We need a handheld electronic pipette that fills a whole row of a 96-well plate in one go: twelve channels, 9 mm apart, 2 to 20 µL each, settable in 0.1 µL steps. It's for assay labs where one person does about 30 plates a day, eight rows each, and the manual ones give them sore thumbs and uneven rows. At 20 µL no channel may be more than 0.4 µL off. A charge has to last that day, from the micro-USB leads they already have.

It must take our existing 20 µL tip: 45 mm long, 5.4 mm across the rim, a sealing band of 3.11 mm bore 3.8 mm below the rim, and a stop shoulder 6 mm below the rim. Tips are picked up by pushing down into a full rack, and people lean on it, so allow for 100 N. If the user has to push the used tips off, 25 N is the most I'd ask for all twelve. Keep it under 320 g, and under 370 mm tall with tips on, because it gets used and stored in low cabinets. It's held in one hand, left or right, and the row has to point any way relative to that hand. You should be able to read and change the volume while looking down at the plate.

It gets wiped with 70% ethanol. Labs must be able to clean the liquid end and replace what wears there themselves, with ordinary tools. We expect to sell 5,000 a year. Parts and assembly should stay under €150 each, tooling not included.

---

The brief comes down to three loads and one small volume. Someone leaning on the handle puts 100 N up through twelve nozzles; I work to 120 N, or 10 N a channel. The thumb may have to push twelve tips off. The drive has to move twelve pistons against their seals. And 2 µL has to mean 2 µL at the ends of a row 99 mm long.

**One motor, twelve pistons**

A motor per channel would give independent volumes, which nobody asked for, and would have to fit a 9 mm pitch. It also means twelve drives to pay for. One motor moving a common bar suits the €150 and the 320 g much better.

The piston diameter sets everything above it. At 1.5 mm the area is 1.77 mm², so 11.4 mm of travel sweeps 20.1 µL and another 2.6 mm blows out 4.6 µL: a 14 mm stroke. A 1 mm piston would need about 31 mm. Stroke is paid for three times in height, in the chamber below the seal, the bar's room above it and the return spring above that. Those 17 extra millimetres would add some 50 mm and break the 370 mm limit. A 2 mm piston would be shorter, but any lean of the bar then costs 1.8 times as much volume.

That lean is the real accuracy problem. The bar runs on one 4 mm ground shaft behind its middle. At the loosest H7/g6 fit the play is 0.024 mm. Over a 24 mm brass bush, an outer piston 49.5 mm away strays 0.024 / 24 × 49.5 = 0.05 mm, or 0.09 µL. A bush only as tall as the bar, 10.5 mm, would let 0.2 µL through, a tenth of the smallest dose. So the bush hangs well below the bar.

I buy a captive linear stepper: 20 mm can, 35 N, 0.0127 mm a step. One step is 0.022 µL, so a 0.1 µL setting is four or five steps. A return spring in the neck holds the pushrod against the screw and takes up backlash. It gives 11 N at the top and 19 N at full stroke. With about 4 N of seal friction, still to be measured, the motor has 35 / 23 = 1.5 times what it needs, as long as it runs slowly. A 20 µL row takes 28 mm of travel there and back; in the 3 s I allow for it, that is about 735 steps a second, and a stepper's thrust falls with speed. The maker's curve must show well over 23 N at that rate, or the strokes must be slowed. The frame's stops lie 1 mm beyond each end of the stroke.

**Seals that stay still**

A seal on each piston would need a precise, polished bore in every cylinder. I fix the seal in the cylinder's mouth and let a ground stainless piston slide through it, so the bore around the piston only has to clear it. That lets the cylinder and nozzle be one PEI moulding instead of a turned part, which matters at 60,000 a year. A snap-on acetal retainer squeezes the 2.5 mm EPDM ring into 2 mm, a fifth.

The nozzle is 3.15 mm at the tip's 3.11 mm band. With only 0.04 mm of press, the mould must be tuned to ±0.01 mm. That is tighter than ordinary moulding, and I accept it because a harder press would raise both loading and ejection force.

**Turning the row without losing the drive**

The screw and the pushrod only touch, end in cup, on the axis of the neck. Nothing ties them in rotation, so the head can turn to any angle. An acetal nut on an M18 × 1 collar clamps the neck's flange; eased, it lets the head turn, and unscrewed it releases the head for cleaning.

The push from the tips goes from the frame through the neck into the collar of a PBT-GF30 bracket, and never through the motor. The bracket's foot bears on two bosses of the front shell about 14 mm ahead of the axis, so 120 N also makes 1.7 N·m. Forks about 25 mm higher, clamped between the shells, take that as a pair of forces near 66 N. I estimate 22 MPa in the bracket, to be tested.

**Getting twelve tips off**

The motor could eject at the end of its stroke, but there it has only 35 − 23 = 12 N to spare, and I expect ejection to take 16 N or more. So the thumb does it, through a button, a 3 mm rod and a yoke. The yoke's ring bears on a round sleeve, so it works at any head angle. The sleeve, covers, blue band and black stripper slide down together over the fixed frame.

The stripper's sleeves end in 0.3 mm steps and start the tips pair by pair from the outside in. A tip loses its press after about 0.6 mm, so roughly two pairs resist at a time instead of six. The sleeves stand up to 9 mm below the band, which keeps the band above the neighbouring tips in a full rack.

The button's face slopes 10°, so 22 N downward brings 4 N backward. If the rod took that alone, its clip groove, 2.3 mm across, would see over 100 MPa at each push. Two ribs in the front shell back the button instead. The thumb has to supply both parts, though, and the rub on the ribs comes on top. On a 34° face it would push 22 / cos 34° = 26.5 N before that rub, over the 25 N allowed. At 10°, with a friction coefficient of 0.4 assumed at the ribs, it pushes 22 / (cos 10° − 0.4 × sin 10°) = 24 N. The price is a front edge nearly 6 mm higher than at 34°, which may be harder for the thumb to reach; to be tested.

**Hand, eye and charge**

The grip is about 30 by 39 mm, with a hook over the index finger. The display leans back 45° so it reads from above. The joystick lies on the centre line, and the two keys above it mirror each other about that line, for either hand. The cell holds 3.7 V × 0.75 Ah = 2.8 Wh. Allowing 3 s of motor running per row, 240 rows at 3.3 W take 0.7 Wh, and the display at 0.15 W takes 1.2 Wh in eight hours.

**Making it at 5,000 a year**

Shells, covers and controls are injection moulded in PC-ABS, with walls mostly 1.2 to 1.8 mm and drafted bosses. Frame halves and bracket are PBT-GF30 for stiffness; neck, pushrod and pushbar are PEI. Frame and covers part on the plane of the pistons, so slots and stops open straight to the mould. Pistons are headed from wire and ground centreless. The bush is turned, the clip over the piston heads stamped, and the springs coiled. Besides actuator, display, cell and joystick, I buy the guide shaft, switches, screws, E-clip and the O-ring that takes up the play between pushrod and pushbar.

The head is built flat in the rear frame half: pushbar, guide shaft, neck with pushrod and spring, then the twelve channels, then the front half and four screws. Band and covers close over it. In the handle, display, main board and the bracket with its motor go into the front shell, and driver board and joystick into the rear. The shells close, then the hook, cell, door and button go on. The head screws on last, and each pipette is leak-tested and calibrated by weighing water.

**Check against the brief**

- Twelve channels at 9 mm, our tip: met in the layout; the nozzle's ±0.01 mm must be proved on first mouldings.
- 2 to 20 µL in 0.1 µL steps: met in swept volume, 20.1 µL and 0.022 µL a step; calibration must add the little that the air cushion gives up, out of the blow-out's travel.
- 0.4 µL at 20 µL: to be tested; the guide's lean to one side takes up to 0.09 µL.
- 100 N on the tips: designed for 120 N, to be tested, also with the push on one end of the row.
- Ejection under 25 N: not shown yet, with only 1 N to spare on tight tips. Along the rod I estimate 16.5 N, up to 22 N with tight tips; on the sloping face that asks 18 N and 24 N of the thumb, with the rub on the ribs; to be tested, and if tight tips ask more than 25 N, the button's face must be made flatter.
- Under 320 g: met, 275 g by estimate. Under 370 mm: met, 329 mm.
- Row at any angle, either hand, volume read and changed from above: met in the layout; the head turns without a stop, the controls are mirrored about the centre line, and they share the display's 45° face.
- A day per charge: 1.9 of 2.8 Wh before converter losses; to be tested. Micro-USB: board and shells have a place for the socket, but the labs' own plugs must still be tried in its 10 × 4.6 mm opening.
- Ethanol wiping: to be tested on the PC-ABS. The gaps round joystick, keys and USB socket are open, so the handle can be wiped but never rinsed. Against what gets in, both boards get a polyurethane varnish after soldering, which stands alcohol better than an acrylic one; sockets, key switches and joystick are masked and stay bare.
- Cleaning and seals by the lab: met as far as access goes; the nut comes off by hand, and covers and frame open with a screwdriver. How often the tapping screws can be driven again into their plastic pilots is to be tested.
- €150: not costed; parts and assembly must be priced at 5,000 a year before release. One motor, moulded cylinders and unsealed controls serve it.

Two more trade-offs remain. The bracket is slender, and I expect 1 N across the tips to move them about 0.13 mm. And when the head goes back on, the yoke's nose must point within about 19° of the rod for its funnel to catch.

design.py (build123d, millimetres) builds the pieces and their assembly, and ends with product, the parts list, where each made piece names the folder of its shop programs. Its other words: bodies: what moves as one, the first standing still; joins: how the copies of a body hold; joints: a tree, each at 0 in the pose drawn; after: joints that move first; holds_by: the pair that keeps a setting, or hand, or load; loose: taken away before the rest moves; flexible: thin and springy; stops: copies that meet at the end of a range; followers: pushed along until they touch; springs: their two ends; cables: drawn only; order: each copy with the way it comes from, and how far; show: about six seconds of the product at work; stands: false if it is held, hung or bolted down; comes_out: pulls right out; pushed: stays until it is moved on; yearly: how many are made in a year; spec: the ratings, loads, sizes and flows of such a product; turn: leaves its place by turning. Part 1 of 2:

FILE: design.py
"""Handheld 12-channel electronic pipette, 2-20 µL."""
from functools import cache
from math import cos, degrees, pi, radians, sin, tan

from build123d import *


def row(count, pitch):
    return [pitch * (i - (count - 1) / 2) for i in range(count)]


DRAFT = 0.6
SCREW_D, PILOT_D, CLEAR_D, BOSS_D, WELL_D, WELL_BOSS_D = 2.2, 1.75, 2.4, 4.6, 4.6, 7  # tapping screws
LIP_INSET, LIP_H, LIP_PLAY = 0.9, 0.9, 0.05  # the halves of handle and head overlap at their seams

# Liquid end. Heights count from the top of the band.
HEAD = Pos(0, 0, 67)
CHANNELS, PITCH = 12, 9  # one row of a 96-well plate
CHANNEL_X = row(CHANNELS, PITCH)
PISTON_D, PISTON_L, PISTON_HEAD_D, PISTON_HEAD_H = 1.5, 25.5, 3.2, 1
STROKE, BLOW_OUT, RESERVE = 14, 2.6, 1  # 11.4 mm sweeps 20 µL; the frame's stops lie the reserve beyond both ends
EJECT, COVER_TRAVEL = 5.5, 6  # the button stops first and spares the head the thumb's full force
TIP_L, TIP_SEAT, TIP_BAND, NOZZLE_D, TIP_PRESS = 45, 6, 2.2, 3.15, 0.04
NOZZLE_END, NOZZLE_L, CUP_Z, SEAL_Z, CYLINDER_L, CUP_R = -28, 18.5, 32, 34, 39, 3.4
POCKET_R, POCKET_H, SEAL_H, PINS_MEET = 2.3, 2, 2.5, 10
RETAINER_SIZE, RETAINER_LIP, LEAD_IN, BARB_R, BARB_Z, ARM_T, ARM_W = (6.4, 6.9), 1, 0.5, 3, 33.3, 0.8, 3
FRAME_HALF, FRAME_TAB, FRAME_IN, FRAME_OUT, FRAME_FOOT, FRAME_TOP, RIB = 54, 12.5, 3.5, 5, -9.5, 50.5, 1.5
FRAME_SCREWS = [(x * way, z) for x, z in ((27, -2.5), (9.2, 47)) for way in (1, -1)]
BAR_Z, BAR_HALF, BAR_DEEP, BAR_H, BAR_BOSS_H, BAR_FLOOR, BAR_ROOF = 28.5, 52.6, 3.3, 4.5, 10.5, 1.3, 3.1
LOW_STOP, TOP_STOP = BAR_Z - STROKE - RESERVE, BAR_Z + BAR_BOSS_H + RESERVE
BUSH_D, BUSH_BORE, BUSH_L, BUSH_SEAT = 5.6, 4, 24, 9.5  # reamed H7
GUIDE_Y, GUIDE_D, GUIDE_L, GUIDE_Z = 7.4, BUSH_BORE - 0.01, 57, -9  # ground g6
GUIDE_SEAT, GUIDE_GRIP, GUIDE_SLIT, GUIDE_LUGS = 4.1, 3.94, 1.2, [(-7.5, -4.3), (TOP_STOP + 0.1, 49)]
CLIP_T, CLIP_HALF, CLIP_FRONT, CLIP_BACK, CLIP_ROOT, FINGER_W, FINGER_SLIT = 0.15, 51.3, -3.1, 1.8, -1.9, 2.8, 0.4
FINGER_R, FINGER_ANGLE, FINGER_L = 0.8, 12, 3.05
NECK_R, NECK_FOOT, NECK_GROOVE, NECK_GROOVE_R, SPRING_SEAT, NECK_TOP = 6, TOP_STOP + RIB, (43.5, 45.5), 4.7, 55, 93
NECK_FLANGE, NECK_FLANGE_R, NECK_FLANGE_T, SEAT_SLOPE = 84, 8.2, 2, 0.25  # the nut seats on a cone
KNOB_Z, ROD_SHOULDER, ROD_HEAD, ROD_HEAD_R, STEM_D, RING_CORD = 35.7, 40.15, 89.5, 4.2, 2, 1.5
SLEEVE_R, SLEEVE_FOOT, SLEEVE_FLANGE, SLEEVE_TOP, SLEEVE_ROOF, GROOVES, GROOVE_W = 9.6, 59, 1.6, 77, 1.5, 6, 4.6
COVER_HALF, COVER_SIDE, COVER_TOP, COVER_CORNER, COVER_EDGE, COVER_WALL, COLLAR_TOP = 60.5, 51, 58.5, 7.5, 4.5, 1.6, 62.2
COLLAR_FLANK = [(7.2, 25), (11.4, 48), (11.7, COLLAR_TOP)]  # radius, height
COVER_CROWN = {"front": (8.5, 0), "rear": (13.5, 5)}  # depth in the middle, and its fall to the ends
LUG_X, LUG_Z, LUG_T, COVER_SEAT = 56.6, 4, 2, 6.8
COVER_SCREWS = [(x * way, z) for x, z in ((LUG_X, LUG_Z), (19, 53.5)) for way in (1, -1)]
BAND_H, BAND_TUCK, STRIPPER_T, STRIPPER_SIZE, STRIPPER_END = 12.5, (2.7, 2), 1.5, (109, 8), -21.5
TERRACE = 0.3  # the stripper starts the tips pair by pair, from the outside in
STRIPPER_ENDS = [STRIPPER_END + TERRACE * min(i, CHANNELS - 1 - i) for i in range(CHANNELS)]

# Grip. Heights count from the lower edge of the shells.
GRIP = Pos(0, 0, 162)
THREAD_D, THREAD_PITCH, COLLAR_L, NUT_R, NUT_FOOT, NUT_TOP, FLUTES = 18, 1, 9, 11.1, -13, -1, 12
NUT_THREAD_END = -COLLAR_L - THREAD_PITCH  # a turn is left when the nut clamps the neck
YOKE_ROWS = [(-18, 11.7, 11.7), (-13, 12.1, 16.3), (-8.5, 12.5, 19.1), (-4.5, 12.7, 19.8), (-0.5, 12.9, 20)]  # height, radius, reach of the nose
YOKE_WALL, YOKE_STEP = 1.3, (-4.4, -8.2)
FUNNEL_HALF, FUNNEL_DEEP, FUNNEL_WALL = 6.5, 6, 1.6
ROD_Y, ROD_D, ROD_FOOT, ROD_TOP, POINT_R, POINT_L, GROOVE_D, GROOVE_H = -17, 3, -8.5, 91.5, 0.8, 1.5, 2.3, 0.7
FOOT_T, SHELF_Z, SHELF_T, ROD_GUIDE_Z, FORK, FORK_X, FORK_T = 4, 35, 2.5, 55, (-11, 29.5), 7.5, 3
FOOT_SCREWS, FOOT_PILOT, FOOT_STEP = [(6.2, -14), (-6.2, -14)], 6.2, (-11.6, 1.6)  # the step hides their heads
MOTOR_D, MOTOR_H, MOTOR_NOSE_D, MOTOR_SCREW_X, SPINDLE_D, SPINDLE_END = 20, 14, 6, 5, 3, -3
SENSOR_X, SENSOR_TOP = 4.5, MOTOR_H + 17  # the actuator's home sensor
BUTTON_R, BUTTON_Y, BUTTON_BACK, BUTTON_FOOT, BUTTON_TOP = 9.7, -13.8, -12.1, 68, 94.5
THUMB_FACE = Plane(Pos(0, BUTTON_BACK, BUTTON_TOP) * Rot(10, 0, 0))  # beyond about 13° tight tips would ask more than 25 N of the thumb
BUTTON_BACK_R, BUTTON_BACK_Y = 50.1, BUTTON_BACK + 49.1  # the hollow of its back
BUTTON_RIB_X, BUTTON_RIB_Y, BUTTON_RIB_T, BUTTON_RIB_FOOT, BUTTON_RIB_TOP = (6, 18), -21.4, 1.2, -17, 85  # two ribs of the shell back it
STRIP_SIZE, STRIP_T, TAB_H = (6.2, 59), 1.6, 4.6
STRIP = GRIP * Pos(0, -23.05, 30) * Rot(92.3, 0, 0)

# Display housing. The deck's origin lies on the display's face over the joystick; y runs up the face.
LEAN, WALL = 45, 1.8
DECK = Pos(0, -5, 269.5) * Rot(LEAN, 0, 0)
GRIP_ON_DECK = DECK.inverse() * GRIP
SEAM, BEND_END, BEND_R, SEAM_LEAN = -8, 9, 40, 0.05
CATCHES, CATCH_IN, CATCH_T, CATCH_LAP = (-48, -14), 4.6, 1, 4  # places along the seam
SHELL_ROWS = [  # place along the seam, half width, (depth, fullness) in front and behind
    (-112, 12.4, (17.4, 2.2), (15.6, 2.2)),
    (-98, 13, (18, 2.2), (16.9, 2.2)),
    (-84, 13.7, (18.5, 2.2), (18.2, 2.2)),
    (-70, 14.4, (19.1, 2.2), (19.1, 2.3)),
    (-58, 14.9, (19.6, 2.2), (19.5, 2.3)),
    (-48, 15.3, (20.1, 2.3), (19.7, 2.3)),
    (-40, 15.6, (20.5, 2.4), (19.7, 2.3)),
    (-33, 15.8, (20.3, 2.5), (19.6, 2.3)),
    (-27, 16, (17.8, 2.7), (19.4, 2.4)),
    (-21, 16.2, (14.2, 3.1), (19.1, 2.5)),
    (-14, 16.7, (11, 3.6), (18.8, 2.6)),
    (-7, 17.9, (9, 4), (18.6, 2.8)),
    (1, 19.8, (8, 4.4), (18.5, 3)),
    (9, 21.4, (7.8, 4.8), (18.4, 3.3)),
    (19, 22.2, (8, 5), (17.8, 3.6)),
    (30, 22.5, (8, 5), (16.8, 3.9)),
    (43, 22.5, (8, 5), (16, 4)),
    (56, 22.5, (8, 5), (15.7, 4)),
    (68, 22.5, (8, 5), (15.6, 4)),
    (76, 22.5, (8, 5), (15.5, 4))]
TOP_L = 12.4
TOP_ROWS = [  # shares of length, width and depth
    (0.22, 1, 1), (0.43, 0.99, 0.985), (0.6, 0.935, 0.95), (0.72, 0.83, 0.89), (0.81, 0.7, 0.81),
    (0.88, 0.56, 0.71), (0.93, 0.43, 0.6), (0.965, 0.31, 0.48), (0.985, 0.21, 0.36)]
CEILING, RECESS, WINDOW_T, TAPE_T = -2.9, -1.5, 1, 0.3
WINDOW_HALF, WINDOW_FOOT, WINDOW_TOP, WINDOW_SAG = 17.6, 30.5, 81.6, 2.3
SCREEN_Y, SCREEN_SIZE, GLASS_SIZE, DISPLAY_SIZE, DISPLAY_T = 57, (29, 38), (31, 40), (34, 43.5), 2.2
KEY_X, KEY_INNER, KEY_OUTER, KEY_TOP, KEY_TRAVEL, SWITCH_AT, SWITCH_H = (2.2, 17.3), (-4, 24.8), (-13, 39.5), 1.3, 0.25, (9.7, 22.2), 2.5
KEY_FLANGE = CEILING - 0.3  # the play keeps the shell from holding a switch down
PIVOT, DOME_R, DOME_RIM, STICK_D, STICK_TOP, TILT, CAP_R, CAP_TOP = -14.8, 15, 6.3, 3, 13, 12, 6.4, 17.6
DISH_FLOOR, DISH_R, DISH_RIM_R, DISH_END, DOME_HOLE_R, BEAD_R = -4.2, 13.2, 18, 20, 11.6, 0.7
BOARD_T, MAIN_Z, DRIVER_Z = 1, -10, -21.5  # undersides
MAIN_OUTLINE = [(18.5, 17.5), (18.5, 81.5), (12, 84.6), (5, 86), (4.6, 87)]  # right half
DRIVER_OUTLINE = [(11, -17.5), (11, 25)]  # right half
MAIN_HOLES = [(x * way, y) for x, y in ((8, 31.5), (11, 81.5)) for way in (1, -1)]
DRIVER_HOLES = [(8, -14), (-8, -14)]
WELL_FLOOR, HOOK_SCREW, HOOK_FOOT, HOOK_END, DOOR_SCREW, DOOR_SEAT, DOOR_FLOOR = 2, (0, 31.5), -27.3, 36.5, (0, 81), -20.6, 1
DOOR_Y, DOOR_SIZE, BAY_Y, BAY_SIZE, LEAD_HOLE = 59.6, (33, 49.2), 56.6, (30.6, 40.4, 8.6), (-9, 44)
DOOR_FOOT = DOOR_Y - DOOR_SIZE[1] / 2
CELL_Y, CELL_SIZE, CUSHION_Y, CUSHION_SIZE = 58.1, (30, 37, 7), 64, (26, 20, 2)
BACKING_Y, BACKING_SIZE = (47.2, 75), (11, 8, 4.8)
HOOK_INSIDE = [(20, -24), (18, -35), (13.5, -44.5)]  # the arc that lies on the finger
CELL_PLUG, DISPLAY_PLUG_Y, LINK_Y, MOTOR_PLUG_Y, USB_Y = (LEAD_HOLE[0], 47), 40, 21.5, -14.1, 84.3  # sockets on the boards
FORK_ON_DECK = (GRIP_ON_DECK * Pos(0, *FORK)).position

UP = (Align.CENTER, Align.CENTER, Align.MIN)
CUT, KEEP = Mode.SUBTRACT, Mode.INTERSECT


def turned(*points):
    """An outline of (r, z) points, turned about Z."""
    with BuildPart() as part:
        with BuildSketch(Plane.XZ):
            Polygon(*points, align=None)
        revolve()
    return part.part


def peg(d, start, end, draft=DRAFT):
    """A round boss or hole along Z, d across at start, that narrows toward end."""
    return turned((0, start), (d / 2, start), (d / 2 - abs(end - start) * tan(radians(draft)), end), (0, end))


def pad(width, length, start, end, corner=0, draft=DRAFT):
    """A rectangular block or pocket along Z that narrows from start toward end."""
    with BuildPart() as part:
        with BuildSketch(Plane.XY.offset(start)):
            RectangleRounded(width, length, corner) if corner else Rectangle(width, length)
        extrude(amount=end - start, taper=draft)
    return part.part


def tube(outer, inner, length):
    return turned((inner / 2, 0), (outer / 2, 0), (outer / 2, length), (inner / 2, length))


# ---------------------------------------------------------------- shells of the handle

def station(u):
    """The frame of the section at u along the seam, which runs up the grip, round the bend and up the display."""
    turn = min(max((BEND_END - u) / BEND_R, 0), radians(LEAN))
    return Pos(0, BEND_END, SEAM - BEND_R) * Rot(degrees(turn), 0, 0) * Pos(0, u - BEND_END + BEND_R * turn, BEND_R)


def section(u, half, depth, fullness, side):
    """Half a superellipse that leans in from the seam and begins 1 beyond it."""
    points = []
    for angle in (pi * k / 16 for k in range(17)):
        reach = (abs(cos(angle)) ** fullness + abs(sin(angle)) ** fullness) ** (-1 / fullness)
        rise = (depth + 1) * reach * sin(angle) - 1
        points.append(((half - SEAM_LEAN * rise) * reach * cos(angle), 0, side * rise))
    return station(u) * Wire([Edge.make_spline(points, parameters=list(range(17))), Edge.make_line(points[-1], points[0])])


def skin_rows(side, inset):
    rows = [(u, half - inset, halves[side < 0][0] - inset, halves[side < 0][1]) for u, half, *halves in SHELL_ROWS]
    u, half, depth, fullness = rows[-1]
    return rows + [(u + (TOP_L - inset) * a, half * b, depth * c, fullness) for a, b, c in TOP_ROWS]


@cache
def skin(side, inset=0):
    """The body of the front (1) or rear (-1) half of the handle, inset below its outer face."""
    return Solid.make_loft([section(*row, side) for row in skin_rows(side, inset)])


def lip_room(play=0):  # all that the rear shell's lip encloses
    corners = [(1, -0.5), (1, LIP_H + 2 * play), (-1, LIP_H + 2 * play), (-1, -0.5)]
    return Solid.make_loft([station(u) * Wire.make_polygon([(way * (half - 2 * SEAM_LEAN * rise), 0, rise) for way, rise in corners])
                            for u, half, *_ in skin_rows(-1, LIP_INSET - play)])


def catches(side):  # slanted ribs of the front shell hook behind those of the rear and keep the grip's seam shut
    with BuildPart() as ribs:
        for u, half, *_ in (row for row in SHELL_ROWS if row[0] in CATCHES):
            with Locations(station(u).position + (half - CATCH_IN + 3, side * (CATCH_T + LIP_PLAY) / 2, 0)):
                add(pad(6, CATCH_T, -CATCH_LAP if side > 0 else 0, side * 22, draft=-DRAFT))
                if side > 0:  # clear of the rear shell's lip and wall
                    with Locations((2.3, 0)):
                        add(pad(6, 3, 2.6, -CATCH_LAP - 2, draft=-DRAFT), mode=CUT)
        mirror(about=Plane.YZ)
        add(skin(1, WALL / 2) + beyond_seam(1) if side > 0 else skin(-1, LIP_INSET + 0.3), mode=KEEP)
    return ribs.part


@cache
def beyond_seam(side):
    """All that lies past the seam, seen from the front (1) or rear (-1) half."""
    low, bend, top = -160, BEND_END - BEND_R * radians(LEAN), 130
    at = lambda u, out=0: tuple((station(u) * Pos(0, 0, out)).position)[1:]
    with BuildPart() as room:
        with BuildSketch(Plane.YZ):
            with BuildLine():
                ThreePointArc(at(bend), at(0), at(BEND_END))
                Polyline(at(BEND_END), at(top), (top, -200 * side), (-200, -200 * side), (-200, at(low)[1]), at(low), at(bend))
            make_face()
        extrude(amount=60, both=True)
    return room.part


@cache
def below_grip(tab=False):
    """All that lies under the shells' lower edge; the front shell keeps a tab."""
    with BuildPart() as room:
        with BuildSketch(Plane.XZ) as outline:
            Rectangle(120, 150, align=(Align.CENTER, Align.MAX))
            if tab:
                Polygon((-6.3, 0), (-2.3, -TAB_H), (2.3, -TAB_H), (6.3, 0), align=None, mode=CUT)
                fillet([v for v in outline.vertices() if abs(v.X) < 10], 3)
        extrude(amount=150, both=True)
    return GRIP_ON_DECK * room.part


def window_outline(grow=0):
    half, foot, top = WINDOW_HALF + grow, WINDOW_FOOT - grow, WINDOW_TOP + grow
    with BuildSketch() as outline:
        with BuildLine():
            low = ThreePointArc((-half, foot - WINDOW_SAG), (0, foot), (half, foot - WINDOW_SAG))
            high = ThreePointArc((-half, top - WINDOW_SAG), (0, top), (half, top - WINDOW_SAG))
            Line(low @ 0, high @ 0)
            Line(low @ 1, high @ 1)
        make_face()
        lower, upper = outline.vertices().group_by(Axis.Y)
        fillet(upper, 2.5 + grow)
        fillet(outline.vertices().group_by(Axis.Y)[0], 0.8 + grow)
    return outline.sketch


def key_outline(way, grow=0, ends=None):
    """The right (1) or left (-1) key: a piece of the ring round the joystick."""
    ends = grow if ends is None else ends
    with BuildSketch() as outline:
        with Locations((0, KEY_OUTER[0])):
            Circle(KEY_OUTER[1] + grow)
        with Locations((0, KEY_INNER[0])):
            Circle(KEY_INNER[1] - grow, mode=CUT)
        with Locations((way * sum(KEY_X) / 2, 20)):
            Rectangle(KEY_X[1] - KEY_X[0] + 2 * ends, 30, mode=KEEP)
        fillet(outline.vertices(), max(1.2 + ends, 0.5))
    return outline.sketch


def dish(grow=0):
    """The hollow round the joystick, which runs out toward the ejector button."""
    floor, rim = (DISH_R + grow / 2, DISH_FLOOR - grow), (DISH_RIM_R + grow / 2, 0.2 - grow)
    with BuildPart() as hollow:
        with BuildSketch(Plane.XZ):
            with BuildLine():
                Spline(floor, rim, tangents=[(1, 0.2), (1, 0.3)])
                Polyline(rim, (rim[0], 3), (0, 3), (0, floor[1]), floor)
            make_face()
        revolve()
        for r, z in (floor, rim):
            with BuildSketch(Plane.XY.offset(z)):
                Polygon((r - 1, -2), (1 - r, -2), (3.5 - r, -DISH_END), (r - 3.5, -DISH_END), align=None)
        loft()
    return hollow.part


@cache
def front_body(inset=0):
    """The front shell as a solid, with the joystick's dish and the recesses of window and name strip."""
    with BuildPart() as body:
        add(skin(1, inset))
        add(dish(inset), mode=CUT)
        with BuildSketch(Plane.XY.offset(RECESS - inset)):
            add(window_outline(0.15 + inset))
        extrude(amount=3, mode=CUT)
        with BuildSketch(Plane(DECK.inverse() * STRIP).offset(-inset)):
            SlotOverall(STRIP_SIZE[1] + 0.2, STRIP_SIZE[0] + 0.2, rotation=90)
        extrude(amount=2, taper=-48, mode=CUT)
    return body.part


def usb_opening():  # for a micro-B socket on the board's tongue
    return Pos(0, 88, MAIN_Z + 2.1) * Box(10, 6, 4.6, mode=Mode.PRIVATE)


def foot_bosses():  # they take the thrust of the bracket's foot; their tops slope with the mould's pull
    with BuildPart() as bosses:
        with BuildSketch(Plane.XY.offset(FOOT_T)) as outline:
            with Locations(*FOOT_SCREWS):
                Polygon((-2.5, -8), (2.5, -8), (2.1, BOSS_D / 2), (-2.1, BOSS_D / 2), align=None)
            fillet(outline.vertices().group_by(Axis.Y)[-1], 1.8)
        extrude(amount=20)
        split(bisect_by=Plane(Pos(*FOOT_SCREWS[0], FOOT_T + 8.5) * Rot(-LEAN - 1, 0, 0)), keep=Keep.BOTTOM)
    return bosses.part


def make_front_shell():
    board_top, fork_top = MAIN_Z + BOARD_T, FORK_ON_DECK.Z + FORK_T / 2
    forks = [(x, FORK_ON_DECK.Y) for x in (FORK_X, -FORK_X)]
    with BuildPart() as room:
        add(skin(1, WALL))
        add(pad(80, 120, CEILING, 5).moved(Pos(0, 40)), mode=CUT)
        add(dish(1.6), mode=CUT)
        with Locations(*((way * sum(BUTTON_RIB_X) / 2, BUTTON_RIB_Y) for way in (1, -1))):  # ribs take the side thrust of the button's slanted face
            add(pad(BUTTON_RIB_X[1] - BUTTON_RIB_X[0], BUTTON_RIB_T, BUTTON_RIB_FOOT, 0, draft=-DRAFT), mode=CUT)
    with BuildPart() as bracket_bosses:
        add(GRIP_ON_DECK * foot_bosses())
        with Locations(*forks):
            add(peg(BOSS_D, fork_top, fork_top + 20, -DRAFT))
        add(skin(1, WALL / 2), mode=KEEP)
    with BuildPart() as button_hole:
        with BuildSketch(Plane(GRIP_ON_DECK).offset(BUTTON_FOOT - EJECT - 1)):
            with Locations(Pos(0, BUTTON_Y) * Rot(0, 0, 90)):
                Circle(BUTTON_R + 0.2)
        extrude(amount=45)
        with Locations((0, 24.7)):
            Cylinder(40, 100, mode=CUT)
        with Locations(GRIP_ON_DECK * Pos(0, BUTTON_BACK_Y, BUTTON_RIB_TOP)):  # the ribs follow the button's back and lead it in
            back = BUTTON_BACK_R - 0.1
            add(turned((0, -6), (back, -6), (back, 0), (back - 2, 2), (0, 2)), mode=CUT)
    with BuildPart() as shell:
        add(front_body())
        for hollow in (room.part, beyond_seam(1), lip_room(LIP_PLAY), below_grip(tab=True), button_hole.part, usb_opening()):
            add(hollow, mode=CUT)
        with Locations((0, 0, DISH_FLOOR - 0.1)):  # a bead rings the dome
            Torus((DOME_HOLE_R + DISH_R) / 2, BEAD_R)
        with Locations((0, 0, PIVOT)):
            Sphere(DOME_R + 0.4, mode=CUT)
        add(peg(2 * DOME_HOLE_R, PIVOT, 3, 0), mode=CUT)
        with BuildSketch(Plane.XY.offset(CEILING - 1)):
            add([key_outline(way, 0.2) for way in (1, -1)])
            with Locations((0, SCREEN_Y)):
                Rectangle(GLASS_SIZE[0] + 0.4, GLASS_SIZE[1] + 0.4)
        extrude(amount=6, mode=CUT)
        add([bracket_bosses.part, catches(1)])
        with Locations(*MAIN_HOLES):
            add(peg(BOSS_D, CEILING + 0.5, board_top))
            add(peg(PILOT_D, board_top, CEILING - 0.2), mode=CUT)
        with Locations(*forks):
            add(peg(PILOT_D, fork_top, fork_top + 5.8), mode=CUT)
        with Locations(*(GRIP_ON_DECK * Pos(x, y) for x, y in FOOT_SCREWS)):
            add(peg(PILOT_D, FOOT_T, FOOT_T + FOOT_PILOT, 0), mode=CUT)
    return shell.part


def wells():
    """x, y and the height of the face that each shell screw draws the rear shell against."""
    return [(x, y, MAIN_Z) for x, y in MAIN_HOLES] + [(x, FORK_ON_DECK.Y, FORK_ON_DECK.Z - FORK_T / 2) for x in (FORK_X, -FORK_X)]


@cache
def rear_body(inset=0):
    """The rear shell as a solid, with the door's seat and the cell's bay."""
    with BuildPart() as body:
        add(skin(-1, inset))
        with Locations((0, DOOR_Y)):
            add(pad(DOOR_SIZE[0] + 0.3 + 2 * inset, DOOR_SIZE[1] + 0.3 + 2 * inset, DOOR_SEAT + inset, -30, 5 + inset, -DRAFT), mode=CUT)
        with Locations((0, BAY_Y)):
            add(pad(BAY_SIZE[0] + 2 * inset, BAY_SIZE[1] + 2 * inset, DOOR_SEAT + BAY_SIZE[2] + inset, -25, 1 + inset, -DRAFT), mode=CUT)
    return body.part


def make_rear_shell():
    with BuildPart() as bosses:
        for x, y, z in wells():
            with Locations((x, y)):
                add(peg(WELL_BOSS_D, z, z - 40, -DRAFT))
        with Locations(*DRIVER_HOLES):
            add(peg(BOSS_D, DRIVER_Z, DRIVER_Z - 25, -DRAFT))
        with Locations((0, 13)):
            add(pad(16, 1.2, DRIVER_Z, DRIVER_Z - 8, draft=-DRAFT))
        with Locations(HOOK_SCREW):
            add(peg(BOSS_D, -17, -26, -DRAFT))
        with Locations((0, DOOR_SCREW[1] - 1)):
            add(pad(BOSS_D, BOSS_D + 2, -13.4, -26, 1.5, -DRAFT))
        with Locations(*((x, y + 3.5) for x, y in MAIN_HOLES[2:])):  # ties to the end wall
            add(pad(6, 5, MAIN_Z, -26, draft=-DRAFT))
        add(rear_body(WALL / 2) + beyond_seam(-1), mode=KEEP)
    with BuildPart() as shell:
        add(rear_body())
        for room in (rear_body(WALL - 0.2), beyond_seam(-1) - lip_room(), below_grip(), usb_opening()):
            add(room, mode=CUT)
        add([bosses.part, catches(-1)])
        for x, y, z in wells():
            with Locations((x, y)):
                add(peg(WELL_D, z - WELL_FLOOR, z - 45, -DRAFT) + peg(CLEAR_D, z + 1, z - 3, 0), mode=CUT)
        with Locations(*DRIVER_HOLES):
            add(peg(PILOT_D, DRIVER_Z, DRIVER_Z - 10), mode=CUT)
        with Locations(HOOK_SCREW):
            add(peg(PILOT_D, -26, -18.2), mode=CUT)
        with Locations(DOOR_SCREW):
            add(peg(PILOT_D, DOOR_SEAT, -14.4), mode=CUT)
        with Locations(LEAD_HOLE):
            add(pad(9, 14, -14, -10), mode=CUT)
    return shell.part


def make_battery_door():
    with BuildPart() as relief:  # its foot is a bevelled tongue that swings under the finger hook
        with Locations((0, DOOR_FOOT)):
            add(pad(40, 2 * (HOOK_END - DOOR_FOOT) + 1, DOOR_SEAT, -30, draft=0))
        add(skin(-1).moved(Pos(0, 0, 0.25)), mode=CUT)
    with BuildPart() as door:
        with Locations((0, DOOR_Y)):
            add(pad(*DOOR_SIZE, DOOR_SEAT, -30, 5))
        add(skin(-1), mode=KEEP)
        add(relief.part, mode=CUT)
        split(bisect_by=Plane(Pos(0, DOOR_FOOT, DOOR_SEAT - 1) * Rot(-80, 0, 0)))
        with Locations(DOOR_SCREW):
            add(peg(CLEAR_D, -20, -30, 0), mode=CUT)
            add(peg(WELL_D, DOOR_SEAT - DOOR_FLOOR, -30, 0), mode=CUT)
            with Locations((0, -5)):  # nail notch
                add(pad(12, 1.6, DOOR_SEAT - 1.6, -30, 0.7, -DRAFT), mode=CUT)
    return door.part


def make_cell_pad():  # foam that holds the cell against the door and lets it swell
    return pad(*CUSHION_SIZE[:2], 0, CUSHION_SIZE[2], 2, 0)


def make_finger_hook():
    root, middle, tip = HOOK_INSIDE
    heel = root[0] + 3.2, HOOK_FOOT
    with BuildPart() as hook:
        with BuildSketch(Plane.YZ) as profile:
            with BuildLine():
                ThreePointArc(*HOOK_INSIDE)
                back = ThreePointArc((tip[0] + 2.2, tip[1] - 1), (middle[0] + 3, middle[1] - 0.5), heel)
                Line(tip, back @ 0)
                Polyline(back @ 1, (HOOK_END, HOOK_FOOT), (HOOK_END, -20), (root[0], -20), root)
            make_face()
            fillet(profile.vertices().sort_by_distance(heel)[0], 3)
        extrude(amount=13, both=True)
        with BuildSketch(Plane.XZ) as outline:
            Polygon((-12, -20), (-8, tip[1]), (8, tip[1]), (12, -20), align=None)
            fillet(outline.vertices().group_by(Axis.Y)[0], 6)
        extrude(amount=-45, mode=KEEP)
        add(skin(-1), mode=CUT)
        with Locations(*MAIN_HOLES[:2]):  # pegs in the screw wells keep it square
            add(peg(WELL_D, HOOK_FOOT + 1, -23))
        with Locations(HOOK_SCREW):
            add(peg(CLEAR_D, -20, -30, 0), mode=CUT)
    return hook.part


# ---------------------------------------------------------------- display and controls

def make_window():
    with BuildPart() as window:
        add(window_outline())
        extrude(amount=WINDOW_T)
    return window.part


def make_window_tape():
    with BuildPart() as tape:
        with BuildSketch():
            add(window_outline())
            with Locations((0, SCREEN_Y)):
                RectangleRounded(*SCREEN_SIZE, 0.8, mode=CUT)
        extrude(amount=TAPE_T)
    return tape.part


def make_display():
    with BuildPart() as display:
        add(pad(*DISPLAY_SIZE, -DISPLAY_T, 0, draft=0))
        add(pad(*GLASS_SIZE, 0, RECESS - CEILING, draft=0))
    return display.part


def make_display_pad():  # foam on the main board that holds the display against the shell
    return pad(*BACKING_SIZE[:2], 0, BACKING_SIZE[2], 1, 0)


def make_key(way):
    with BuildPart() as key:
        with BuildSketch(Plane.XY.offset(KEY_FLANGE)):  # flange under the shell
            add(key_outline(way, 0.9, ends=0.3))
        extrude(amount=-1)
        for low, high, inset, mode in ((KEY_FLANGE, KEY_TOP, 0, Mode.ADD), (KEY_FLANGE - 1, KEY_TOP - 1.4, 1.2, CUT)):
            for z, lean in ((low, 0), (high, 0.08)):
                with BuildSketch(Plane.XY.offset(z)):
                    add(key_outline(way, -inset - lean))
            loft(mode=mode)
        fillet(key.edges().group_by(Axis.Z)[-1], 0.6)
        with Locations((way * SWITCH_AT[0], SWITCH_AT[1])):  # stem
            add(peg(2.2, KEY_TOP - 1, MAIN_Z + BOARD_T + SWITCH_H))
    return key.part


def make_switch():
    with BuildPart() as switch:
        Box(4.2, 3.2, 1.8, align=UP)
        add(peg(2.05, 1.2 - KEY_TRAVEL, 2, 0), mode=CUT)
    return switch.part


def make_joystick():
    board = DRIVER_Z + BOARD_T - PIVOT
    with BuildPart() as unit:
        add(pad(13.2, 13.2, board, 4.5, 1, 0))
        with PolarLocations(8, 2, -90, 180):  # potentiometers
            add(pad(3.6, 9.6, board, 4, draft=0))
        with Locations((0, 9)):  # push switch
            add(pad(9, 5, board, board + 5, draft=0))
        Sphere(2.55, mode=CUT)
        add(peg(STICK_D + 0.1, 0, 5, -TILT), mode=CUT)
    return unit.part


def stick_shaft(play=0):
    with BuildPart() as shaft:
        add(peg(STICK_D + play, 0, STICK_TOP, 0))
        with Locations((0, (STICK_D + play) / 2)):  # the flat keys the dome
            add(pad(4, 1, 7, STICK_TOP + 1, draft=0), mode=CUT)
    return shaft.part


def make_stick():
    with BuildPart() as stick:
        Sphere(2.5)
        add(stick_shaft())
    return stick.part


def posts(play=0):
    """The dome's dot and four arrows, which carry the cap."""
    with BuildPart() as marks:
        with BuildSketch(Plane.XY.offset(DOME_R - 1.2)) as outline:
            with PolarLocations(3.2, 4):
                Polygon((-0.7, -1.8), (1.7, 0), (-0.7, 1.8), align=None)
            fillet(outline.vertices(), 0.4)
            Circle(1.45)
            if play:
                offset(amount=-play)
        extrude(amount=CAP_TOP - DOME_R + 1.2)
    return marks.part


def make_dome():
    with BuildPart() as dome:
        Sphere(DOME_R)
        Sphere(DOME_R - 1.4, mode=CUT)
        split(bisect_by=Plane.XY.offset(DOME_RIM))
        add([peg(5.4, DOME_R - 1, 7.5), posts(0.05)])
        add(stick_shaft(0.05), mode=CUT)
    return dome.part


def make_cap():
    with BuildPart() as cap:
        add(turned((0, 12), (CAP_R + 0.2, 12), (CAP_R - 0.3, CAP_TOP), (0, CAP_TOP)))
        fillet(cap.edges().group_by(Axis.Z)[-1], 1.4)
        Sphere(DOME_R, mode=CUT)
        add(posts(), mode=CUT)
    return cap.part


def make_board(half_outline, holes):
    with BuildPart() as board:
        with BuildSketch():
            Polygon(*half_outline, *((-x, y) for x, y in reversed(half_outline)), align=None)
            with Locations(*holes):
                Circle(CLEAR_D / 2, mode=CUT)
        extrude(amount=BOARD_T)
    return board.part


def make_name_strip():
    with BuildPart() as strip:
        with BuildSketch():
            SlotOverall(STRIP_SIZE[1], STRIP_SIZE[0], rotation=90)
        extrude(amount=STRIP_T, taper=5)
        fillet(strip.edges().group_by(Axis.Z)[-1], 1.3)
    return strip.part


# ---------------------------------------------------------------- drive and ejector in the grip

def make_bracket():
    seam_y = (GRIP_ON_DECK.inverse() * station(-60)).position.Y
    with BuildPart() as plates:
        with BuildSketch(Plane.YZ):
            for z, thick in ((0, FOOT_T), (SHELF_Z, SHELF_T)):
                with Locations((0, z + thick / 2)):
                    Rectangle(50, thick + 0.1)
            with Locations((FOOT_STEP[0], FOOT_STEP[1] - 0.05)):
                Rectangle(20, 5, align=Align.MAX, mode=CUT)
        extrude(amount=12, both=True, taper=DRAFT)
        with BuildPart(mode=KEEP):
            with BuildSketch(Plane.XY.offset(-1)):
                with Locations((0, seam_y - 0.6)):
                    Ellipse(10.6, 15.1)
            extrude(amount=FOOT_T + 2)
            with BuildSketch(Plane.XY.offset(SHELF_Z - 1)):
                Circle(MOTOR_D / 2 + 0.8)
                with Locations((0, -8)):
                    Rectangle(8, 8)
            extrude(amount=5)
    with BuildPart() as bracket:
        add(plates.part)
        with BuildSketch(Plane.YZ):  # two spines, the rod's upper guide and the button's stop
            guide, stop = ROD_GUIDE_Z + 3, BUTTON_FOOT - EJECT
            Polygon((-13.2, FOOT_T - 1), (-10.8, FOOT_T - 1), (-10.8, guide), (-12.4, stop), (-14.6, stop), (-14.6, guide),
                    (-20.3, guide), (-20.3, ROD_GUIDE_Z), (-13.2, ROD_GUIDE_Z), align=None)
            Polygon((6, 1), (9, 1), (9, SHELF_Z + 1), (6, SHELF_Z + 1), align=None)
        extrude(amount=3.3, both=True, taper=DRAFT)
        with BuildSketch(Plane.YZ):  # a web makes the front spine a T
            Polygon((-11.5, 1), (-4.8, 1), (-4.8, SHELF_Z + 1), (-11.5, SHELF_Z + 1), align=None)
        extrude(amount=1.3, both=True, taper=DRAFT)
        with Locations(Pos(0, *FORK) * Rot(LEAN, 0, 0)):  # forks that the shells' bosses clamp
            with Locations(Rot(0, 90, 0)):
                add([pad(FORK_T + 0.14, 5.8, 0, way * 10.3) for way in (1, -1)])
            with Locations((FORK_X + 2, 0), (-FORK_X - 2, 0)):
                add(pad(4 + CLEAR_D + 0.02, CLEAR_D, -2, 2, 1.19, 0), mode=CUT)
        add(peg(THREAD_D, -COLLAR_L, 0.5, 0))
        chamfer(bracket.edges().group_by(Axis.Z)[0], 0.6)
        add(peg(2 * NECK_R + 0.25, -COLLAR_L, -0.5), mode=CUT)
        add([peg(9, -2, FOOT_T + 1, 0), peg(MOTOR_NOSE_D + 0.1, SHELF_Z - 1, SHELF_Z + 4, 0)], mode=CUT)
        add(pad(2 * MOTOR_SCREW_X + 2, 3, -2, FOOT_T + 1, 1.4), mode=CUT)  # a key reaches the motor's screws through the collar
        with Locations((MOTOR_SCREW_X, 0), (-MOTOR_SCREW_X, 0)):
            add(peg(2.2, SHELF_Z - 1, SHELF_Z + 4, 0), mode=CUT)
        with Locations(*FOOT_SCREWS):
            add(peg(CLEAR_D, 0, FOOT_T + 1, 0), mode=CUT)
        with Locations((0, ROD_Y)):
            add(peg(ROD_D + 0.25, -1, ROD_GUIDE_Z + 4, 0), mode=CUT)
    return bracket.part


def make_actuator():
    with BuildPart() as motor:
        add(turned((0, -18), (MOTOR_NOSE_D / 2, -18), (MOTOR_NOSE_D / 2, 0), (MOTOR_D / 2, 0), (MOTOR_D / 2, MOTOR_H), (3, MOTOR_H), (3, MOTOR_H + 18), (0, MOTOR_H + 18)))
        with Locations((SENSOR_X, 0)):
            add(pad(5, 4, SENSOR_TOP - 8, SENSOR_TOP, draft=0))
        add(peg(SPINDLE_D + 0.05, -18, MOTOR_H + 17, 0), mode=CUT)
        with Locations((MOTOR_SCREW_X, 0), (-MOTOR_SCREW_X, 0)):
            add(peg(2, 0, 4, 0), mode=CUT)
    return motor.part


def make_spindle():
    length = SHELF_Z + SHELF_T + MOTOR_H + 15 - SPINDLE_END
    return turned((0, 0), (0.8, 0), (SPINDLE_D / 2, 1), (SPINDLE_D / 2, length), (0, length))


def make_ejector_rod():
    r, groove, length = ROD_D / 2, ROD_GUIDE_Z - ROD_FOOT, ROD_TOP - ROD_FOOT
    return turned((0, 0), (POINT_R, 0), (r, POINT_L), (r, groove - GROOVE_H), (GROOVE_D / 2, groove - GROOVE_H), (GROOVE_D / 2, groove),
                  (r, groove), (r, length - 0.3), (r - 0.3, length), (0, length))


def make_e_clip():
    with BuildPart() as clip:
        add(tube(6, GROOVE_D, 0.6))
        with Locations((2, 0)):
            Box(4, 1.9, 2, mode=CUT)
    return clip.part


def button_body(inset=0):
    with BuildPart() as body:
        with BuildSketch(Plane.XY.offset(BUTTON_FOOT)) as outline:
            with Locations(Pos(0, BUTTON_Y) * Rot(0, 0, 90)):
                Circle(BUTTON_R - inset)
            with Locations((0, BUTTON_BACK_Y)):
                Circle(BUTTON_BACK_R + inset, mode=CUT)
            fillet(outline.vertices(), 1.3 - inset / 2)
        extrude(amount=BUTTON_TOP + 1 - BUTTON_FOOT, taper=0.7)
        split(bisect_by=THUMB_FACE.offset(-1.3 * inset), keep=Keep.BOTTOM)
    return body.part


def make_button():
    with BuildPart() as socket:
        with Locations((0, ROD_Y)):
            add(peg(5.8, BUTTON_TOP, ROD_TOP - 9))
        split(bisect_by=THUMB_FACE.offset(-1), keep=Keep.BOTTOM)
    with BuildPart() as button:
        add(button_body())
        fillet(button.faces().filter_by(THUMB_FACE).edges(), 0.7)
        add(button_body(1.2), mode=CUT)
        add(socket.part)
        with Locations((0, ROD_Y)):
            add(peg(ROD_D - 0.03, ROD_TOP - 9, ROD_TOP, 0), mode=CUT)
    return button.part


def yoke_body(inset=0):
    with BuildPart() as body:
        for z, radius, nose in YOKE_ROWS:
            with BuildSketch(Plane.XY.offset(z)):
                with BuildLine():
                    r = radius - inset
                    CenterArc((0, 0), r, 0, 180)
                    Bezier((-r, 0), (-r, inset - nose), (0, inset - nose), weights=[1, 0.7, 1])
                    Bezier((0, inset - nose), (r, inset - nose), (r, 0), weights=[1, 0.7, 1])
                make_face()
        loft()
    return body.part


def make_yoke():
    foot, top, bore = YOKE_ROWS[0][0], YOKE_ROWS[-1][0], ROD_D / 2 + 0.05
    inside = -ROD_Y - ROD_D / 2
    with BuildPart() as nose:  # a funnel in it turns the yoke onto the rod's point when the head goes on
        with BuildSketch(Plane.XZ):
            Polygon((-15, foot), (15, foot), (15, top + 0.1), (FUNNEL_HALF, top + 0.1), (0.8, top - FUNNEL_DEEP),
                    (-0.8, top - FUNNEL_DEEP), (-FUNNEL_HALF, top + 0.1), (-15, top + 0.1), align=None)
        extrude(amount=25)
        add(peg(2 * inside, foot, top + 0.1, 0))
        add(peg(2 * (inside - FUNNEL_WALL), top + 0.1, foot), mode=CUT)
    with BuildPart() as room:
        add(yoke_body(YOKE_WALL))
        split(bisect_by=Plane.XY.offset(foot + 1.6))
        add(nose.part, mode=CUT)
    with BuildPart() as yoke:
        add(yoke_body())
        fillet(yoke.edges().group_by(Axis.Z)[0], 0.8)
        add([room.part, peg(2 * NECK_R + 1.2, foot - 1, foot + 3, 0)], mode=CUT)
        with Locations((0, YOKE_STEP[0] + 15)):  # low behind, where the fingers turn the nut
            add(pad(40, 30, YOKE_STEP[1], 2, draft=-3), mode=CUT)
        with Locations((0, ROD_Y, ROD_FOOT)):  # the socket is deeper than the yoke can be pushed down
            add(turned((0, 0), (POINT_R + 0.05, 0), (bore, POINT_L), (bore, -ROD_FOOT), (0, -ROD_FOOT)), mode=CUT)
    return yoke.part


def make_nut():
    seat = [(r, -COLLAR_L - NECK_FLANGE_T + SEAT_SLOPE * (r - NECK_FLANGE_R)) for r in (NECK_FLANGE_R + 0.2, NECK_R + 0.15)]
    with BuildPart() as nut:
        add(turned((NECK_R + 0.15, NUT_FOOT), (9.7, NUT_FOOT), (10.3, NUT_FOOT + 1), (NUT_R, NUT_TOP), (THREAD_D / 2, NUT_TOP),
                   (THREAD_D / 2, NUT_THREAD_END), (8.45, NUT_THREAD_END - 0.5), *seat))
        with PolarLocations(NUT_R + 0.8, FLUTES, start_angle=180 / FLUTES):
            add(peg(2.4, NUT_TOP + 1, NUT_FOOT, -3), mode=CUT)
    return nut.part


# ---------------------------------------------------------------- liquid end

def neck_foot(play=0):  # the outline of the neck where the frame holds it
    (low, high), r, root = NECK_GROOVE, NECK_R + play, NECK_GROOVE_R + play
    return [(r, NECK_FOOT), (r, low), (root, low + 0.2), (root, high - 0.2), (r, high)]


def make_neck():
    cone, face = NECK_FLANGE - SEAT_SLOPE * (NECK_FLANGE_R - NECK_R), NECK_FLANGE + NECK_FLANGE_T
    with BuildPart() as neck:
        add(turned((2.3, NECK_FOOT), *neck_foot(), (NECK_R, cone), (NECK_FLANGE_R, NECK_FLANGE), (NECK_FLANGE_R, face), (NECK_R, face),
                   (NECK_R - 0.08, NECK_TOP), (4.7, NECK_TOP), (4.3, SPRING_SEAT), (2.44, SPRING_SEAT)))
        with BuildSketch(Plane.YZ):  # the frame's halves clamp two flats, which run out in a radius above them
            with Locations(*((way * (FRAME_IN + 5), FRAME_TOP + 3) for way in (1, -1))):
                RectangleRounded(10, 20, 3, align=(Align.CENTER, Align.MAX))
        extrude(amount=NECK_R + 1, both=True, mode=CUT)
    return neck.part


def make_pushrod():
    cup = NECK_TOP - 1
    return turned((0, KNOB_Z), (2, KNOB_Z), (2, KNOB_Z + 1.5), (STEM_D / 2, KNOB_Z + 1.5), (STEM_D / 2, ROD_SHOULDER), (2.1, ROD_SHOULDER),
                  (2.1, ROD_HEAD - 2), (3, ROD_HEAD), (ROD_HEAD_R, ROD_HEAD), (ROD_HEAD_R, NECK_TOP), (1.9, NECK_TOP), (1, cup), (0, cup))


def make_pushbar():
    front, knob = Plane.XZ.offset(BAR_DEEP), KNOB_Z - BAR_Z
    with BuildPart() as boss:
        with BuildSketch(front):
            Rectangle(7.9, BAR_BOSS_H, align=(Align.CENTER, Align.MIN))
        extrude(amount=-15, taper=DRAFT)
        with BuildSketch():
            with Locations((0, GUIDE_Y)):
                Circle(3.9)
            Rectangle(10, 2 * GUIDE_Y + 1)
        extrude(amount=BAR_BOSS_H, mode=KEEP)
    with BuildPart() as bar:
        with BuildSketch(front):
            Rectangle(2 * BAR_HALF, BAR_BOSS_H, align=(Align.CENTER, Align.MIN))
        extrude(amount=-2 * BAR_DEEP, taper=DRAFT)
        with BuildSketch(front.offset(-2 * BAR_DEEP)):  # cored from behind to a web and a flange, which keep the ends from sagging
            with Locations(*((way * (BAR_HALF + 3) / 2, BAR_H) for way in (1, -1))):
                Rectangle(BAR_HALF - 5.4, BAR_BOSS_H - BAR_H - RIB, align=(Align.CENTER, Align.MIN))
        extrude(amount=2 * BAR_DEEP - RIB, taper=DRAFT, mode=CUT)
        add(boss.part)
        with BuildSketch(front):  # channel of the piston heads, pocket of the pushrod's knob
            with Locations((0, (BAR_FLOOR + BAR_ROOF) / 2)):
                Rectangle(2 * BAR_HALF - 2.4, BAR_ROOF - BAR_FLOOR + 0.08)
            with Locations((0, (BAR_H + knob + 1.54) / 2)):
                Rectangle(4.6, knob + 1.54 - BAR_H)
        extrude(amount=-BAR_DEEP - 2.1, taper=DRAFT, mode=CUT)
        for places, width, low, high in ((CHANNEL_X, PISTON_D + 0.1, -1, BAR_FLOOR + 0.5), ([0], STEM_D + 0.2, knob, BAR_BOSS_H + 1)):
            with BuildSketch(Plane.XY.offset(low)):
                with Locations(*((x, 0) for x in places)):
                    Circle(width / 2)
                    Polygon((-width / 2, 0), (-width / 2 - 0.1, -4), (width / 2 + 0.1, -4), (width / 2, 0), align=None)
            extrude(amount=high - low, mode=CUT)
        with Locations(Pos(0, -BAR_DEEP, BAR_BOSS_H - 0.5) * Rot(30, 0, 0)):  # lead-in for the joint ring
            Box(5.4, 4, 2, align=UP, mode=CUT)
        with Locations((0, GUIDE_Y)):  # the bush is pressed up to a shoulder
            add([peg(BUSH_D - 0.05, -1, BUSH_SEAT, 0), peg(BUSH_BORE + 0.5, 0, BAR_BOSS_H + 1, 0)], mode=CUT)
    return bar.part


def make_bush():
    r, bore = BUSH_D / 2, BUSH_BORE / 2
    return turned((bore, 0), (r, 0), (r, BUSH_L - 0.3), (r - 0.3, BUSH_L), (bore, BUSH_L))


def make_clip():
    with BuildPart() as finger:
        with BuildSketch(Plane.YZ):
            with BuildLine():
                bend = JernArc((CLIP_ROOT, CLIP_T / 2), (1, 0), FINGER_R + CLIP_T / 2, -FINGER_ANGLE)
                PolarLine(bend @ 1, FINGER_L, -FINGER_ANGLE)
                Line((CLIP_FRONT, CLIP_T / 2), bend @ 0)
            trace(line_width=CLIP_T)
        extrude(amount=FINGER_W / 2, both=True)
    with BuildPart() as clip:
        with BuildSketch():
            with Locations((0, (CLIP_FRONT + CLIP_BACK) / 2)):
                Rectangle(2 * CLIP_HALF, CLIP_BACK - CLIP_FRONT)
            with Locations(*((x, CLIP_ROOT - 0.2) for x in CHANNEL_X)):
                Rectangle(FINGER_W + 2 * FINGER_SLIT, 6, align=(Align.CENTER, Align.MIN), mode=CUT)
        extrude(amount=CLIP_T)
        with Locations(*((x, 0) for x in CHANNEL_X)):
            add(finger.part)
    return clip.part


def make_piston():  # it runs greased in its seal
    r, head = PISTON_D / 2, PISTON_HEAD_D / 2
    with BuildPart() as piston:
        add(turned((0, -PISTON_L), (r - 0.25, -PISTON_L), (r, 0.5 - PISTON_L), (r, 0), (head, 0), (head, PISTON_HEAD_H), (0, PISTON_HEAD_H)))
        fillet(piston.edges().group_by(Axis.Z)[-1], 0.3)
    return piston.part


def make_cylinder():
    nozzle = [(1.4, 0), (1.51, 0.3), (NOZZLE_D / 2, TIP_BAND), (1.63, TIP_SEAT - 1), (1.75, NOZZLE_L - 0.4)]  # it seals at the band and steadies the tip's mouth
    cup = [(2.24, CUP_Z), (BARB_R - 0.12, CUP_Z), (BARB_R - 0.1, BARB_Z), (CUP_R - 0.06, BARB_Z), (CUP_R, CYLINDER_L), (POCKET_R, CYLINDER_L), (POCKET_R, SEAL_Z)]
    return turned((0.56, 0), *nozzle, (2.1, NOZZLE_L), *cup, (1.05, SEAL_Z), (0.88, NOZZLE_L - 1.2), (0.66, NOZZLE_L - 2.2), (0.58, PINS_MEET), (0.47, PINS_MEET))


def make_seal():  # a ring that the retainer squeezes by a fifth, with a lip on the piston
    lip, bore, rim = PISTON_D / 2 - 0.09, 1.4, POCKET_R - 0.1
    return turned((bore, 0), (rim, 0), (rim, SEAL_H), (bore, SEAL_H), (bore, 1.05), (lip, 0.8), (lip, 0.55), (bore, 0.3))


def make_retainer():  # its flange lies on the cylinder's rim, and two arms snap under the cup
    plug, r = CYLINDER_L - SEAL_Z - POCKET_H, POCKET_R - 0.06
    arm, barb, top = CUP_R + 0.05, BARB_Z - CYLINDER_L - 0.02, RETAINER_LIP - 0.1
    with BuildPart() as retainer:
        with BuildSketch(Plane.XZ):
            Polygon((0, 0), (arm, 0), (arm, barb), (BARB_R, barb), (BARB_R, barb - 0.2), (arm + 0.1, barb - 1.15), (arm + ARM_T, barb - 1.15),
                    (arm + ARM_T, top), (0, top), align=None)
            mirror(about=Plane.YZ)
        extrude(amount=ARM_W / 2, both=True)
        Box(*RETAINER_SIZE, RETAINER_LIP, align=UP)  # the frame's slot keys it
        chamfer(retainer.edges().group_by(Axis.Z)[-1].filter_by(Axis.X), LEAD_IN)
        add(turned((0, -plug), (r - 0.1, -plug), (r, 0.3 - plug), (r, 0), (0, 0)))
        add(peg(PISTON_D + 0.3, RETAINER_LIP, -plug), mode=CUT)
    return retainer.part


def make_tip():
    seat, bore = TIP_L - TIP_SEAT, (NOZZLE_D - TIP_PRESS) / 2
    band = [(r, seat + TIP_BAND + z) for r, z in ((1.64, 0.35), (bore, 0.05), (bore, -0.05), (1.6, -0.35))]
    with BuildPart() as tip:
        add(turned((0.2, 0), (0.42, 0), (1.2, 30), (1.78, 36), (1.84, TIP_L - 1.2), (2.7, TIP_L - 1.2), (2.7, TIP_L), (1.8, TIP_L), (1.64, TIP_L - 0.6),
                   *band, (1.58, seat), (1.15, seat), (1.15, 35), (0.85, 30)))
        with BuildPart(mode=Mode.PRIVATE) as rib:
            with BuildSketch(Plane.XZ):
                Polygon((1.3, 33), (1.45, 33), (2.4, 35.5), (2.6, TIP_L - 1), (1.75, TIP_L - 1), (1.7, 36), align=None)
            extrude(amount=0.25, both=True)
        with PolarLocations(0, 6):
            add(rib.part)
    return tip.part


def frame_body(inset=0):
    """Half the frame as a solid, with its height along y and its depth along z."""
    with BuildPart() as body:
        for half, low, high in ((FRAME_HALF, FRAME_FOOT, NECK_FOOT), (FRAME_TAB, BAR_Z, FRAME_TOP)):
            with Locations((0, (low + high) / 2)):
                add(pad(2 * (half - inset), high - low - 2 * inset, 0, FRAME_OUT - inset))
    return body.part


def guide_seats():  # three flats grip the shaft, which lies between a shoulder and the band and is pushed out from above
    place = Pos(0, GUIDE_Z, GUIDE_Y) * Rot(-90, 0, 0)
    with BuildPart() as seats:
        with BuildSketch(Plane(place)):
            Circle(GUIDE_SEAT / 2)
            RegularPolygon(GUIDE_GRIP / 2, 3, major_radius=False, rotation=-90, mode=KEEP)
        extrude(amount=GUIDE_L)
        add(place * peg(2.5, 0, GUIDE_L + 3, 0))
    return seats.part

def make_frame(rear):
    cups, rims = NOZZLE_END + CUP_Z, NOZZLE_END + CYLINDER_L + RETAINER_LIP
    inside = FRAME_HALF - 1.1
    with BuildPart() as socket:
        with Locations(Rot(-90, 0, 0)):
            add(turned((0, NECK_FOOT), *neck_foot(0.03), (NECK_R + 0.03, FRAME_TOP + 1), (0, FRAME_TOP + 1)))
        split(bisect_by=Plane.XY.offset(FRAME_IN), keep=Keep.BOTTOM)
        with Locations((0, (TOP_STOP + FRAME_TOP) / 2)):  # a slit lets the screws draw the halves onto the neck
            Box(2 * FRAME_TAB + 6, FRAME_TOP - TOP_STOP + 1, 0.3)
    with BuildPart() as frame:
        add(frame_body())
        for half, low, high in ((inside, FRAME_FOOT + RIB, cups - RIB), (FRAME_HALF + 1, cups, rims + 0.02), (inside, LOW_STOP, TOP_STOP)):
            with Locations((0, (low + high) / 2)):
                add(pad(2 * half, high - low, 0, FRAME_IN), mode=CUT)
        add(socket.part, mode=CUT)
        with Locations(*((x, NECK_FOOT + 1.5) for x, _ in FRAME_SCREWS[2:])):
            add(pad(3.4, 3, 0, FRAME_IN), mode=CUT)
        with Locations(*FRAME_SCREWS[:2]):
            add(peg(4.2, 0, FRAME_IN + 0.5, -DRAFT))
        with Locations(Rot(-90, 0, 0)):
            with Locations(*((x, 0) for x in CHANNEL_X)):
                add(peg(4.6, cups + 1, FRAME_FOOT - 1) + peg(2.2, cups, LOW_STOP + 1, 0), mode=CUT)
            add(peg(5.8, TOP_STOP - 1, NECK_FOOT + 1, 0), mode=CUT)
        with Locations(*FRAME_SCREWS):
            add(peg(CLEAR_D if rear else PILOT_D, 0, FRAME_OUT + 0.1), mode=CUT)
        if rear:
            with Locations((0, (LOW_STOP + TOP_STOP) / 2)):  # the pushbar reaches through to the guide shaft
                add(pad(8.6, TOP_STOP - LOW_STOP - 0.1, 1, FRAME_OUT + 1), mode=CUT)
            with Locations(Pos(0, 0, GUIDE_Y) * Rot(-90, 0, 0)):
                add(peg(BUSH_D + 0.4, GUIDE_LUGS[0][1] - 1, LOW_STOP + 1, 0), mode=CUT)
            for low, high in GUIDE_LUGS:
                with Locations((0, (low + high) / 2)):
                    add(pad(7, high - low, FRAME_OUT - 1, GUIDE_Y + 3.1))
                    add(pad(GUIDE_SLIT, high - low + 1, GUIDE_Y, GUIDE_Y + 4, draft=-3), mode=CUT)  # a slit lets the lug spring round the shaft
            add(guide_seats(), mode=CUT)
    return frame.part


def make_sleeve():
    flange = SLEEVE_FOOT + SLEEVE_FLANGE
    with BuildPart() as sleeve:
        add(turned((7.6, SLEEVE_FOOT), (SLEEVE_R + 0.7, SLEEVE_FOOT), (SLEEVE_R + 0.7, flange), (SLEEVE_R, flange), (SLEEVE_R - 0.2, SLEEVE_TOP),
                   (NECK_R + 0.15, SLEEVE_TOP), (NECK_R + 0.15, SLEEVE_TOP - SLEEVE_ROOF), (7.4, SLEEVE_TOP - SLEEVE_ROOF)))
        with PolarLocations(SLEEVE_R + 1, GROOVES, start_angle=90):
            add(pad(3.9, GROOVE_W, flange, SLEEVE_TOP + 1, draft=-DRAFT), mode=CUT)
    return sleeve.part


def crown(which, inset, half, way=1):
    """The line across a cover's face, with its depth along y."""
    depth, fall = COVER_CROWN[which]
    ends = [(x, way * (depth - fall - inset)) for x in (half, -half)]
    return Edge.make_three_point_arc(ends[0], (0, way * (depth - inset)), ends[1]) if fall else Edge.make_line(*ends)
